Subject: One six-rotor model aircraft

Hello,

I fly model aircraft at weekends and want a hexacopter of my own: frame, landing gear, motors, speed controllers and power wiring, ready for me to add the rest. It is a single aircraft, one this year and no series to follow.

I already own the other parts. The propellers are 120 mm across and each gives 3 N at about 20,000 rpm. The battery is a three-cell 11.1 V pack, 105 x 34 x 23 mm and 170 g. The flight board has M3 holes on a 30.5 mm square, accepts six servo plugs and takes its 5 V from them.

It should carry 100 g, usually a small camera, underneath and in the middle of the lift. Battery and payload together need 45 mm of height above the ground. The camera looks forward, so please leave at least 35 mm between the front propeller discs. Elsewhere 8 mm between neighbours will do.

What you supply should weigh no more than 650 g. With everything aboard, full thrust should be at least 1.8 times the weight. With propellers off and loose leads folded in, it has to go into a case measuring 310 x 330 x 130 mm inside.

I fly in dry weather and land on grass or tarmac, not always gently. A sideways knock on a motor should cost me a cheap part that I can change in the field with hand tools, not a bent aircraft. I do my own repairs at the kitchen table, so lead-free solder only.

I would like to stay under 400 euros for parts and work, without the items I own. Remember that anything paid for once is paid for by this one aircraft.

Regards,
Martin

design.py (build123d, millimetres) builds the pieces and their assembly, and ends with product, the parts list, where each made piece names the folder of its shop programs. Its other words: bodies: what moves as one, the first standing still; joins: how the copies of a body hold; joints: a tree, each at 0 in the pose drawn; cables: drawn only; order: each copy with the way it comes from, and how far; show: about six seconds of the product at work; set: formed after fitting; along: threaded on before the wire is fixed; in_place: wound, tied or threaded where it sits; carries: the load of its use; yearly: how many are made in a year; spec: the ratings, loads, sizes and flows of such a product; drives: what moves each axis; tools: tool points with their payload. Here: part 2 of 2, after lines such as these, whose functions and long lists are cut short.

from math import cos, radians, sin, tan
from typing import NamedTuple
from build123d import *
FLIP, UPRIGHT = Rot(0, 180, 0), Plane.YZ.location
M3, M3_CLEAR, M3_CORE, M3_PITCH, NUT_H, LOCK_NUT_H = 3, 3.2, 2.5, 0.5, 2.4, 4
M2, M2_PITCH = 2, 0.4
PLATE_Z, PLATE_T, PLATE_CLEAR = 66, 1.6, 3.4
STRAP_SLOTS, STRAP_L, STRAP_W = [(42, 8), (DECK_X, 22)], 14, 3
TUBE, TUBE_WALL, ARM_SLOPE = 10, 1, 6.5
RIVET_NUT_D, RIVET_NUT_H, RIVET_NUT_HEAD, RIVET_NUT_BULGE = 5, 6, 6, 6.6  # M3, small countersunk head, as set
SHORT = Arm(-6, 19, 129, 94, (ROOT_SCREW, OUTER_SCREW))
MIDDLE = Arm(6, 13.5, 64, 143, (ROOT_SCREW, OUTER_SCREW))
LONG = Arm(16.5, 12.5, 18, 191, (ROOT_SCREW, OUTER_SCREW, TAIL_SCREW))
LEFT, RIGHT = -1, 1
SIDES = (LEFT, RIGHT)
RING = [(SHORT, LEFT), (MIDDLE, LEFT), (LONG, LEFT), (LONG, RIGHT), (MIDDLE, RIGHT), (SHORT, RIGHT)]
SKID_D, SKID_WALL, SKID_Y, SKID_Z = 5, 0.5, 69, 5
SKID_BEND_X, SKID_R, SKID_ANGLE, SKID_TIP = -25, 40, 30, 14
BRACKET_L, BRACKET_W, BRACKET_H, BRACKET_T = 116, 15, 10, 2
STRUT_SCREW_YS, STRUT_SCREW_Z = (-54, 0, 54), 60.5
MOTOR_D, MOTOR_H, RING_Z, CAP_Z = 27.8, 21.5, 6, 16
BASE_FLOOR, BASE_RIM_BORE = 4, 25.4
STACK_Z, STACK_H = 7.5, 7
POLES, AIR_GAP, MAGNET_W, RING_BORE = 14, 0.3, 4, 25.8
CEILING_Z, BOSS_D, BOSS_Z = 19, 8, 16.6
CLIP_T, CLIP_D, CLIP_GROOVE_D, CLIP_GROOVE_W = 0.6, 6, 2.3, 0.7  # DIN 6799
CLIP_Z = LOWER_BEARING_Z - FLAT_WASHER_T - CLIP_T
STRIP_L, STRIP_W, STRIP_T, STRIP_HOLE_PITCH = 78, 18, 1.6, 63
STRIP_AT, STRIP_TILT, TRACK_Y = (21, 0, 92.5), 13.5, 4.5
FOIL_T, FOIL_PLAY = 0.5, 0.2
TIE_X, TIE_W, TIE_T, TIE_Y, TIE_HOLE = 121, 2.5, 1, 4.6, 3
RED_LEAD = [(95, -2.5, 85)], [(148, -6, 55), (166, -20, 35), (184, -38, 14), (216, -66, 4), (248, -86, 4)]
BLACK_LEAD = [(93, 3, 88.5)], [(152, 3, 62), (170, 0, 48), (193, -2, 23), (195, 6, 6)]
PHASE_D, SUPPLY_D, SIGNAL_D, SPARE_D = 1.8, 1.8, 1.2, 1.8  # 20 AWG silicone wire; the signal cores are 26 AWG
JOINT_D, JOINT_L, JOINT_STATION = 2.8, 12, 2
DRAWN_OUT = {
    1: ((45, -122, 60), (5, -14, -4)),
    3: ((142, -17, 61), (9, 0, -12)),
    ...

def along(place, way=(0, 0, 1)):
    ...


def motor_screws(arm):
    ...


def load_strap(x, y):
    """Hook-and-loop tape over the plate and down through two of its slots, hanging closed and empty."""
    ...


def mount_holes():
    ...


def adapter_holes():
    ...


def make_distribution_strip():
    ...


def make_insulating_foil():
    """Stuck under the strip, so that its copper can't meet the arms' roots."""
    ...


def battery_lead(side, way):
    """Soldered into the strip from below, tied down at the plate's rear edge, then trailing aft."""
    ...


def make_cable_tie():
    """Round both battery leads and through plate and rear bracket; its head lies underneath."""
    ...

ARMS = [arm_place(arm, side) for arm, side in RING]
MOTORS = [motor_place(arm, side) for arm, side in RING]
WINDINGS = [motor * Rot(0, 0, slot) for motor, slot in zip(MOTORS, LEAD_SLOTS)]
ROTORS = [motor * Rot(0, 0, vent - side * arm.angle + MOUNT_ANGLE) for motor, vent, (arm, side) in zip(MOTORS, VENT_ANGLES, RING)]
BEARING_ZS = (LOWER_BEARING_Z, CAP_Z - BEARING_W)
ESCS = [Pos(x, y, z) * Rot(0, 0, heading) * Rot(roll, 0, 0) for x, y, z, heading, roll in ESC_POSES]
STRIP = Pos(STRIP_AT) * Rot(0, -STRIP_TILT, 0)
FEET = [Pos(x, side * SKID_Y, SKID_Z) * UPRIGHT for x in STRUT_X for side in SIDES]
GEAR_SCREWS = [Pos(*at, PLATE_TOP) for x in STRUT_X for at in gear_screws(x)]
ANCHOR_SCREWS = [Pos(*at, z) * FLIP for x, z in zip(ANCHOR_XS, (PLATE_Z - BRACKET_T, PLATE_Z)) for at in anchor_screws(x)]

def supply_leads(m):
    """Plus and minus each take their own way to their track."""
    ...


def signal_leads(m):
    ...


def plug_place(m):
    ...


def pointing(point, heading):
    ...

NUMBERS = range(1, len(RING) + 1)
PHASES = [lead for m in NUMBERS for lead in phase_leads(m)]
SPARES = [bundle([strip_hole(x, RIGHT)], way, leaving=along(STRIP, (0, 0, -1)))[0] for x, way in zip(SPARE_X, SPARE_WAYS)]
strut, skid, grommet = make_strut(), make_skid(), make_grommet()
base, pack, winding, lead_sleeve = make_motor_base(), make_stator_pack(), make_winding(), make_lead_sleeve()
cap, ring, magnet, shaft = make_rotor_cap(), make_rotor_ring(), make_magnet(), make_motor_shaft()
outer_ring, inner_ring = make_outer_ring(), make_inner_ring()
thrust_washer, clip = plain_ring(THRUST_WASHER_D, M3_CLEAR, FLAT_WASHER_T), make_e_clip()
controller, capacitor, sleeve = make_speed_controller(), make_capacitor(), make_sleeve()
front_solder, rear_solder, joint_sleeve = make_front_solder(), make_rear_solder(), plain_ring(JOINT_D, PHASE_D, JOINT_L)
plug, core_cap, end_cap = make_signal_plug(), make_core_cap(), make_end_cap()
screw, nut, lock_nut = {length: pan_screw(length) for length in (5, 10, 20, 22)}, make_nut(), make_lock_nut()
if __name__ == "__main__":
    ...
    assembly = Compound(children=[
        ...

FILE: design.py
        *[place * FLIP * Pos(0, 0, PLATE_T + BRACKET_T) * lock_nut for place in GEAR_SCREWS],  # Lock nut
        *[place * screw[10] for place in ANCHOR_SCREWS],  # Anchor screw, thread lock
        *[place * grommet for place in FEET],  # Grommet
        *[Pos(SKID_BEND_X, side * SKID_Y, SKID_Z) * skid for side in SIDES],  # Skid
        *[motor * base for motor in MOTORS],  # Motor base
        *[motor * pack for motor in MOTORS],  # Stator pack
        *[place * winding for place in WINDINGS],  # Stator winding
        *[place * lead_sleeve for place in WINDINGS],  # Lead sleeve
        *[motor * Pos(0, 0, z) * outer_ring for motor in MOTORS for z in BEARING_ZS],  # Bearing outer ring
        *[rotor * Pos(0, 0, z) * inner_ring for rotor in ROTORS for z in BEARING_ZS],  # Bearing inner ring
        *[rotor * cap for rotor in ROTORS],  # Rotor cap
        *[rotor * ring for rotor in ROTORS],  # Rotor ring
        *[rotor * Rot(0, 0, k * 360 / POLES) * magnet for rotor in ROTORS for k in range(POLES)],  # Rotor magnet
        *[rotor * shaft for rotor in ROTORS],  # Motor shaft
        *[rotor * Pos(0, 0, CLIP_Z + CLIP_T) * thrust_washer for rotor in ROTORS],  # Brass washer
        *[rotor * Pos(0, 0, CLIP_Z) * clip for rotor in ROTORS],  # E-clip
        *[place * Pos(s, 0, TUBE - TUBE_WALL) * FLIP * screw[5] for place, (arm, _) in zip(ARMS, RING) for s in motor_screws(arm)],  # Motor screw, thread lock
        *[place * controller for place in ESCS],  # Speed controller
        *[place * capacitor for place in ESCS],  # Input capacitor
        *[place * sleeve for place in ESCS],  # Shrink sleeve
        STRIP * make_distribution_strip(),  # Distribution strip-1
        STRIP * Pos(0, 0, -FOIL_T) * make_insulating_foil(),  # Insulating foil-1
        *[STRIP * Pos(0, side * TRACK_Y, STRIP_T) * front_solder for side in SIDES],  # Front solder
        *[STRIP * Pos(0, side * TRACK_Y, STRIP_T) * rear_solder for side in SIDES],  # Rear solder
        battery_lead(LEFT, RED_LEAD),  # Red battery lead-1
        battery_lead(RIGHT, BLACK_LEAD),  # Black battery lead-1
        Pos(TIE_X, 0, PLATE_Z - BRACKET_T) * make_cable_tie(),  # Cable tie-1
        *[pointing(*lead[JOINT_STATION + 1]) * joint_sleeve for lead in PHASES],  # Joint sleeve
        *[plug_place(m) * plug for m in NUMBERS],  # Signal plug
        *[pointing(*end) * core_cap for end in DRAWN_OUT.values()],  # Core cap
        *[pointing(*lead[-1]) * end_cap for lead in SPARES],  # End cap
        load_strap(*STRAP_SLOTS[0]),  # Front strap-1
        load_strap(*STRAP_SLOTS[1]),  # Rear strap-1
    ])


def made(folder, material, finish):
    return {"folder": folder, "material": material, "finish": finish}


def nylon(name):
    return {"bought": name, "material": "PA6", "finish": "white plastic"}


def tapped(d, pitch, places, low, high):
    return [{"male": False, "d": d, "pitch": pitch, "from": [p.X, p.Y, low], "to": [p.X, p.Y, high]} for p in places]


def part_of(unit, material, finish, grams, **more):
    return {"bought": unit, "material": material, "finish": finish, "grams": grams, **more}


def heat_shrink(name):
    return {"bought": f"black heat-shrink {name}", "material": "rubber", "finish": "black rubber"}


def copies(name, count, first=1):
    return [f"{name}-{first + k}" for k in range(count)]


def of_motor(name, motor, count=1):
    return copies(name, count, (motor - 1) * count + 1)


def put(names, way, travel):
    return {"put": names, "from": list(way), "travel": travel}


def cable(d, colour, lead):
    return {"d": d, "finish": f"{colour} rubber", "through": [["frame", point, heading] for point, heading in lead]}


def rotor_copies(motor):
    singles = ("Rotor cap", "Rotor ring", "Motor shaft", "Brass washer", "E-clip")
    return [f"{name}-{motor}" for name in singles] + of_motor("Rotor magnet", motor, POLES) + of_motor("Bearing inner ring", motor, 2)


def stator_copies(motor):
    return [f"{name}-{motor}" for name in ("Motor base", "Stator pack", "Stator winding", "Lead sleeve")] + of_motor("Bearing outer ring", motor, 2)


def controller_copies(m):
    return [f"{name}-{m}" for name in ("Speed controller", "Input capacitor", "Shrink sleeve")]


def arm_copy(m):
    arm, side = RING[m - 1]
    return {SHORT: "Short arm", MIDDLE: "Middle arm", LONG: "Long arm"}[arm] + f"-{SIDES.index(side) + 1}"


def root_number(m):
    """Wedges, root screws, crush sleeves and nuts count from the short arms to the long ones, left before right."""
    arm, side = RING[m - 1]
    return 2 * (SHORT, MIDDLE, LONG).index(arm) + SIDES.index(side) + 1


def wedge_steps():
    """The short wedges are screwed to the plate by their root screws, which then stand as studs for the arms."""
    down = {root_number(m): -along(ARMS[m - 1]) for m in NUMBERS}
    return [
        put(copies("Short wedge", 4) + copies("Long wedge", 2), (0, 0, 1), 10),
        put(copies("Short wedge", 2, 5) + ["Root bar-1"], (0, 0, -1), 10),
        *[put([f"Root screw, thread lock-{k}"], down[k], 25) for k in range(1, 5)],
        put(copies("Anchor screw, thread lock", 2, 3), (0, 0, -1), 15),
    ]


def gear_steps():
    steps, count = [], len(STRUT_SCREW_YS)
    for k, name in enumerate(("Front bracket", "Rear bracket")):
        strut = [
            {"put": [f"Strut-{k + 1}"]},
            put([f"{name}-1"], (1, 0, 0), 20),
            put(copies("Strut screw", count, count * k + 1), (1, 0, 0), 20),
            put(copies("Strut washer", count, count * k + 1), (-1, 0, 0), 10),
            put(copies("Strut nut", count, count * k + 1), (-1, 0, 0), 10),
            put(copies("Grommet", 2, 2 * k + 1), (-1, 0, 0), 10),  # squeezed through the foot's eye
        ]
        steps += [
            {"group": f"strut {k + 1}", "steps": strut},
            put([f"@strut {k + 1}"], (0, 0, -1), 30),
            put(copies("Gear screw", 2, 2 * k + 1), (0, 0, 1), 15),
            put(copies("Lock nut", 2, 2 * k + 1), (0, 0, -1), 15),
        ]
    return steps + [put(copies("Anchor screw, thread lock", 2), (0, 0, -1), 15), put(copies("Skid", 2), (-1, 0, 0), 170)]


def nylon_screws(m):
    """For each nylon screw of an arm: the screw, and whether it comes from above."""
    arm, side = RING[m - 1]
    k = SIDES.index(side) + 1
    if arm is SHORT:
        return [(f"Short nylon screw-{k}", True)]
    if arm is MIDDLE:
        return [(f"Long nylon screw-{k}", False)]
    return [(f"Short nylon screw-{k + 2}", True), (f"Long nylon screw-{k + 2}", False)]


def arm_steps(m):
    """The motor is screwed to its arm aside; the arm is then lowered over its crush sleeve."""
    arm, side = RING[m - 1]
    up, k = along(ARMS[m - 1]), root_number(m)
    aside = [
        {"put": [arm_copy(m)]},
        *([put([f"Rivet nut-{SIDES.index(side) + 1}"], -up, 10)] if arm is MIDDLE else []),
        put(stator_copies(m) + rotor_copies(m), up, 20),
        put(of_motor("Motor screw, thread lock", m, 2), -up, 20),
    ]
    steps = [
        put([f"Crush sleeve-{k}"], up, 25),
        {"group": f"arm {m}", "steps": aside},
        put([f"@arm {m}"], up, 40),
        put([f"Root screw, thread lock-{k}" if arm is LONG else f"Nut-{k}"], up, 25),
    ]
    steps += [put([name], up if from_above else -up, 25) for name, from_above in nylon_screws(m)]
    return steps + ([put([f"Nut-{k}"], up, 15)] if arm is LONG else [])


BATTERY_LEADS = ["Red battery lead-1", "Black battery lead-1"]
SOLDER = copies("Front solder", 2) + copies("Rear solder", 2)
SENSES = {f"rotor {m}": (-1) ** (m + 1) for m in NUMBERS}
THRUST_X = sum(place.position.X for place in MOTORS) / len(MOTORS)
OUTRUNNER = "brushless outrunner motor 28 x 23, 2000 rpm/V, 11.1 V 10 A, balanced, with leads"
CONTROLLER = "sensorless brushless speed controller 11.1 V 15 A, 5 V regulator, low-voltage cut-out, programmed, sleeved, with leads"
TUBE_ALLOY, BAR_ALLOY, PHENOLIC = "aluminium 6063-T6", "aluminium 6061-T6", "phenolic laminate"
SOLDER_ALLOY = "lead-free solder Sn96.5Ag3Cu0.5"  # SAC305, 7.4 g/cm3; for every joint of the harness, with the iron at 370 C
LAMINATE, CLAD = "#cfcb9c", "#c08a6e"  # glass-epoxy and its copper, as they show through a clear mask
BROWN, RED, ORANGE = "#3a1c14", "#c8201e", "#ee7420"

product = {
    "name": "Hexacopter frame with motors",
    "yearly": 1,
    "pieces": {
        "Centre plate": made("centre_plate", "FR4", f"{LAMINATE} plastic"),
        "Short arm": made("short_arm", TUBE_ALLOY, "aluminium"),
        "Middle arm": made("middle_arm", TUBE_ALLOY, "aluminium"),
        "Long arm": made("long_arm", TUBE_ALLOY, "aluminium"),
        "Short wedge": made("short_wedge", PHENOLIC, "#a69a5c plastic"),
        "Long wedge": made("long_wedge", BAR_ALLOY, "aluminium"),
        "Root bar": made("root_bar", BAR_ALLOY, "aluminium"),
        "Crush sleeve": made("crush_sleeve", TUBE_ALLOY, "aluminium"),
        "Strut": made("strut", "FR4", f"{LAMINATE} plastic"),
        "Front bracket": made("front_bracket", TUBE_ALLOY, "aluminium"),
        "Rear bracket": made("rear_bracket", TUBE_ALLOY, "aluminium"),
        "Skid": made("skid", TUBE_ALLOY, "aluminium"),
        "Distribution strip": made("distribution_strip", "FR4", f"{CLAD} plastic"),
        "Insulating foil": made("insulating_foil", "PET", "clear"),
        # One bought motor, 40 g
        "Motor base": part_of(OUTRUNNER, BAR_ALLOY, "aluminium", 5.2, threads=tapped(M3, M3_PITCH, mount_holes(), 0, BASE_FLOOR)),
        "Stator pack": part_of(OUTRUNNER, "electrical steel M270-35A", "steel", 8.5),
        "Stator winding": part_of(OUTRUNNER, "copper", "copper", 7),
        "Lead sleeve": part_of(OUTRUNNER, "rubber", "black rubber", 0.05),
        "Bearing outer ring": part_of(OUTRUNNER, "bearing steel 100Cr6", "steel", 0.6),
        "Bearing inner ring": part_of(OUTRUNNER, "bearing steel 100Cr6", "steel", 0.25),
        "Rotor cap": part_of(OUTRUNNER, BAR_ALLOY, "aluminium", 4.4, threads=tapped(M2, M2_PITCH, adapter_holes(), CEILING_Z, MOTOR_H)),
        "Rotor ring": part_of(OUTRUNNER, "mild steel S235", "#d0141e paint", 6.6),
        "Rotor magnet": {"bought": OUTRUNNER, "finish": "chrome", "grams": 0.33},
        "Motor shaft": part_of(OUTRUNNER, "stainless steel 420", "stainless steel", 1.5),
        "Brass washer": part_of(OUTRUNNER, "brass C260", "brass", 0.1),
        "E-clip": part_of(OUTRUNNER, "spring steel", "blackened steel", 0.1),
        # One bought speed controller, 5 g without its leads
        "Speed controller": part_of(CONTROLLER, "FR4", "#2458a8 plastic", 3.8),
        "Input capacitor": {"bought": CONTROLLER, "finish": "#1c2a4a plastic", "grams": 0.4},
        "Shrink sleeve": part_of(CONTROLLER, "PVC", "clear", 0.8, flexible=True),
        "Joint sleeve": heat_shrink("sleeve over a soldered joint, 12 long"),
        "Core cap": heat_shrink("sleeve, 15 long, pinched shut"),
        "End cap": heat_shrink("end cap for 1.8 wire"),
        "Signal plug": {"bought": "servo plug, 3 contacts at 2.54", "finish": "black plastic", "grams": 0.5},
        "Front solder": {"bought": f"{SOLDER_ALLOY}, over seven leads", "finish": "chrome", "grams": 1.15},
        "Rear solder": {"bought": f"{SOLDER_ALLOY}, over three leads", "finish": "chrome", "grams": 0.5},
        "Red battery lead": {"bought": "silicone wire 12 AWG, UL 3135, 4 across, red, 265 long", "material": "silicone", "finish": "#b5202c rubber", "grams": 10},
        "Black battery lead": {"bought": "silicone wire 12 AWG, UL 3135, 4 across, black, 200 long", "material": "silicone", "finish": "black rubber", "grams": 8},
        "Cable tie": {"bought": "cable tie 2.5 x 100", "material": "PA6", "finish": "white plastic"},
        "Front strap": {"bought": "hook-and-loop tape, back to back, 10 wide, 230 long", "material": "PA6", "finish": "black plastic", "grams": 2},
        "Rear strap": {"bought": "hook-and-loop tape, back to back, 10 wide, 250 long", "material": "PA6", "finish": "black plastic", "grams": 2},
        "Grommet": {"bought": "rubber grommet 4.5 x 7.5 x 10, for a 2 mm panel", "material": "rubber", "finish": "black rubber"},
        "Rivet nut": {"bought": "blind rivet nut M3, small countersunk head, for a 5 mm hole", "material": "aluminium 5052-H32", "finish": "aluminium", "set": True,
                      "threads": tapped(M3, M3_PITCH, [Vector()], 0, RIVET_NUT_H)},
        "Root screw, thread lock": {"bought": "ISO7045 M3x22"},
        "Strut screw": {"bought": "ISO7045 M3x10"},
        "Gear screw": {"bought": "ISO7045 M3x10"},
        "Anchor screw, thread lock": {"bought": "ISO7045 M3x10"},
        "Motor screw, thread lock": {"bought": "ISO7045 M3x5"},
        "Nut": {"bought": "ISO4032 M3"},
        "Lock nut": {"bought": "ISO10511 M3"},
        "Strut nut": {"bought": "ISO10511 M3"},
        "Strut washer": {"bought": "small plain washer ISO 7092, 3.2 x 6 x 0.5", "material": "mild steel S235", "finish": "zinc steel"},
        # Plain, replaceable screws that shear in a crash; tightened to 0.06 N m, then locked with nail varnish at the head, and at the nut of each tail screw
        "Short nylon screw": nylon("ISO7045 M3x20"),
        "Long nylon screw": nylon("ISO7045 M3x22"),
    },
    "bodies": {"frame": ["Centre plate-1"], **{f"rotor {m}": rotor_copies(m) for m in NUMBERS}},
    "joins": [
        *[[f"Rivet nut-{k}", f"Middle arm-{k}", "crimp"] for k in (1, 2)],
        *[[name, "Distribution strip-1", "solder"] for name in SOLDER + BATTERY_LEADS],
        ["Insulating foil-1", "Distribution strip-1", "glue"],  # self-adhesive
        *[["Cable tie-1", name, "tie"] for name in [*BATTERY_LEADS, "Rear bracket-1"]],
        *[[name, "Centre plate-1", "tie"] for name in ("Front strap-1", "Rear strap-1")],
        *[[f"Grommet-{k + 1}", f"Skid-{k % 2 + 1}", "press"] for k in range(4)],
    ],
    "joints": [{"name": f"rotor {m}", "type": "hinge", "on": "frame", "moves": f"rotor {m}", "at": (place * Pos(0, 0, STACK_Z)).position, "axis": along(place)} for m, place in zip(NUMBERS, MOTORS)],
    # 2000 rpm/V gives 4.8 mN m an ampere; less 0.6 A of idle current, 0.03 N m at 6.9 A and 0.045 N m at 10 A; 20000 rpm under load
    "drives": [{"joint": f"rotor {m}", "by": [f"Stator winding-{m}", f"Rotor ring-{m}"], "rated": 0.03, "peak": 0.045, "speed": 120000, "brake": False} for m in NUMBERS],
    "tools": [{"on": "Centre plate-1", "at": [THRUST_X, 0, PLATE_Z], "payload_kg": 0.1}],
    "order": [
        {"put": ["Centre plate-1"]},
        *wedge_steps(),
        *gear_steps(),
        *[step for m in (1, 6, 2, 5, 3, 4) for step in arm_steps(m)],
        *[put(controller_copies(m), along(ESCS[0], (0, -1, 0)) if m == 1 else (0, 0, 1), 40) for m in NUMBERS],
        {"group": "strip", "steps": [
            {"put": ["Distribution strip-1"]},
            *[put([name], along(STRIP, (0, 0, -1)), 10) for name in BATTERY_LEADS],
            put(SOLDER, along(STRIP), 5),
            # The foil doesn't bear soldering heat: it waits 20 down the leads, and is slid up and stuck once the strip is cold
            {"put": ["Insulating foil-1"], "along": BATTERY_LEADS[0]},
        ]},
        put(["@strip"], (0, 0, 1), 60),
        {"put": ["Cable tie-1"], "in_place": "tied"},
        {"put": copies("Joint sleeve", len(PHASES)), "in_place": "threaded"},  # threaded on before the phase leads are joined, then shrunk
        *[put([f"Signal plug-{m}"], along(plug_place(m)), 5) for m in NUMBERS],  # over the crimped contacts
        *[put([f"Core cap-{k}"], along(pointing(*end)), 5) for k, end in enumerate(DRAWN_OUT.values(), 1)],
        *[put([f"End cap-{k}"], lead[-1][1], 10) for k, lead in enumerate(SPARES, 1)],
        {"put": ["Front strap-1", "Rear strap-1"], "in_place": "tied"},
    ],
    # Supply: 11.1 V, 60 A peak, from a three-cell pack (not fitted) through the two battery leads to the strip.
    # Strip to each speed controller: a red and a black lead, 11.1 V, 10 A peak.
    # Speed controller m (15 A) to motor m: three black phase leads; the idle phase gives the rotor's position.
    # 5 V for the flight board: the red core of controller 2 alone, the other five are capped; brown is ground, orange the throttle pulse.
    # Three spare leads leave the strip, all from its minus track, and end in caps
    # There is no brake, encoder, fan, fuse or stop button; each controller reads the pack's voltage, to cut out when it is low.
    "cables": [
        *[cable(PHASE_D, "black", lead) for lead in PHASES],
        *[cable(SUPPLY_D, colour, lead) for m in NUMBERS for colour, lead in zip((RED, "black"), supply_leads(m))],
        *[cable(SIGNAL_D, colour, lead) for m in NUMBERS for colour, lead in zip((BROWN, RED, ORANGE), signal_leads(m))],
        *[cable(SPARE_D, colour, lead) for colour, lead in zip(("black", "black", BROWN), SPARES)],
    ],
    "show": [
        {"move": {name: 360 * sense for name, sense in SENSES.items()}, "seconds": 2},
        {"move": {name: 2160 * sense for name, sense in SENSES.items()}, "seconds": 4, "steady": True},
    ],
    "carries": [{"on": ["Centre plate-1"], "newtons": 6}],  # battery and payload at full thrust
    "spec": {
        "grams": 480,
        "volts": 11.1,
        "loads": [{"on": f"Motor base-{m}", "newtons": 3, "way": along(place), "at": place.position} for m, place in zip(NUMBERS, MOTORS)],  # full thrust
    },
}
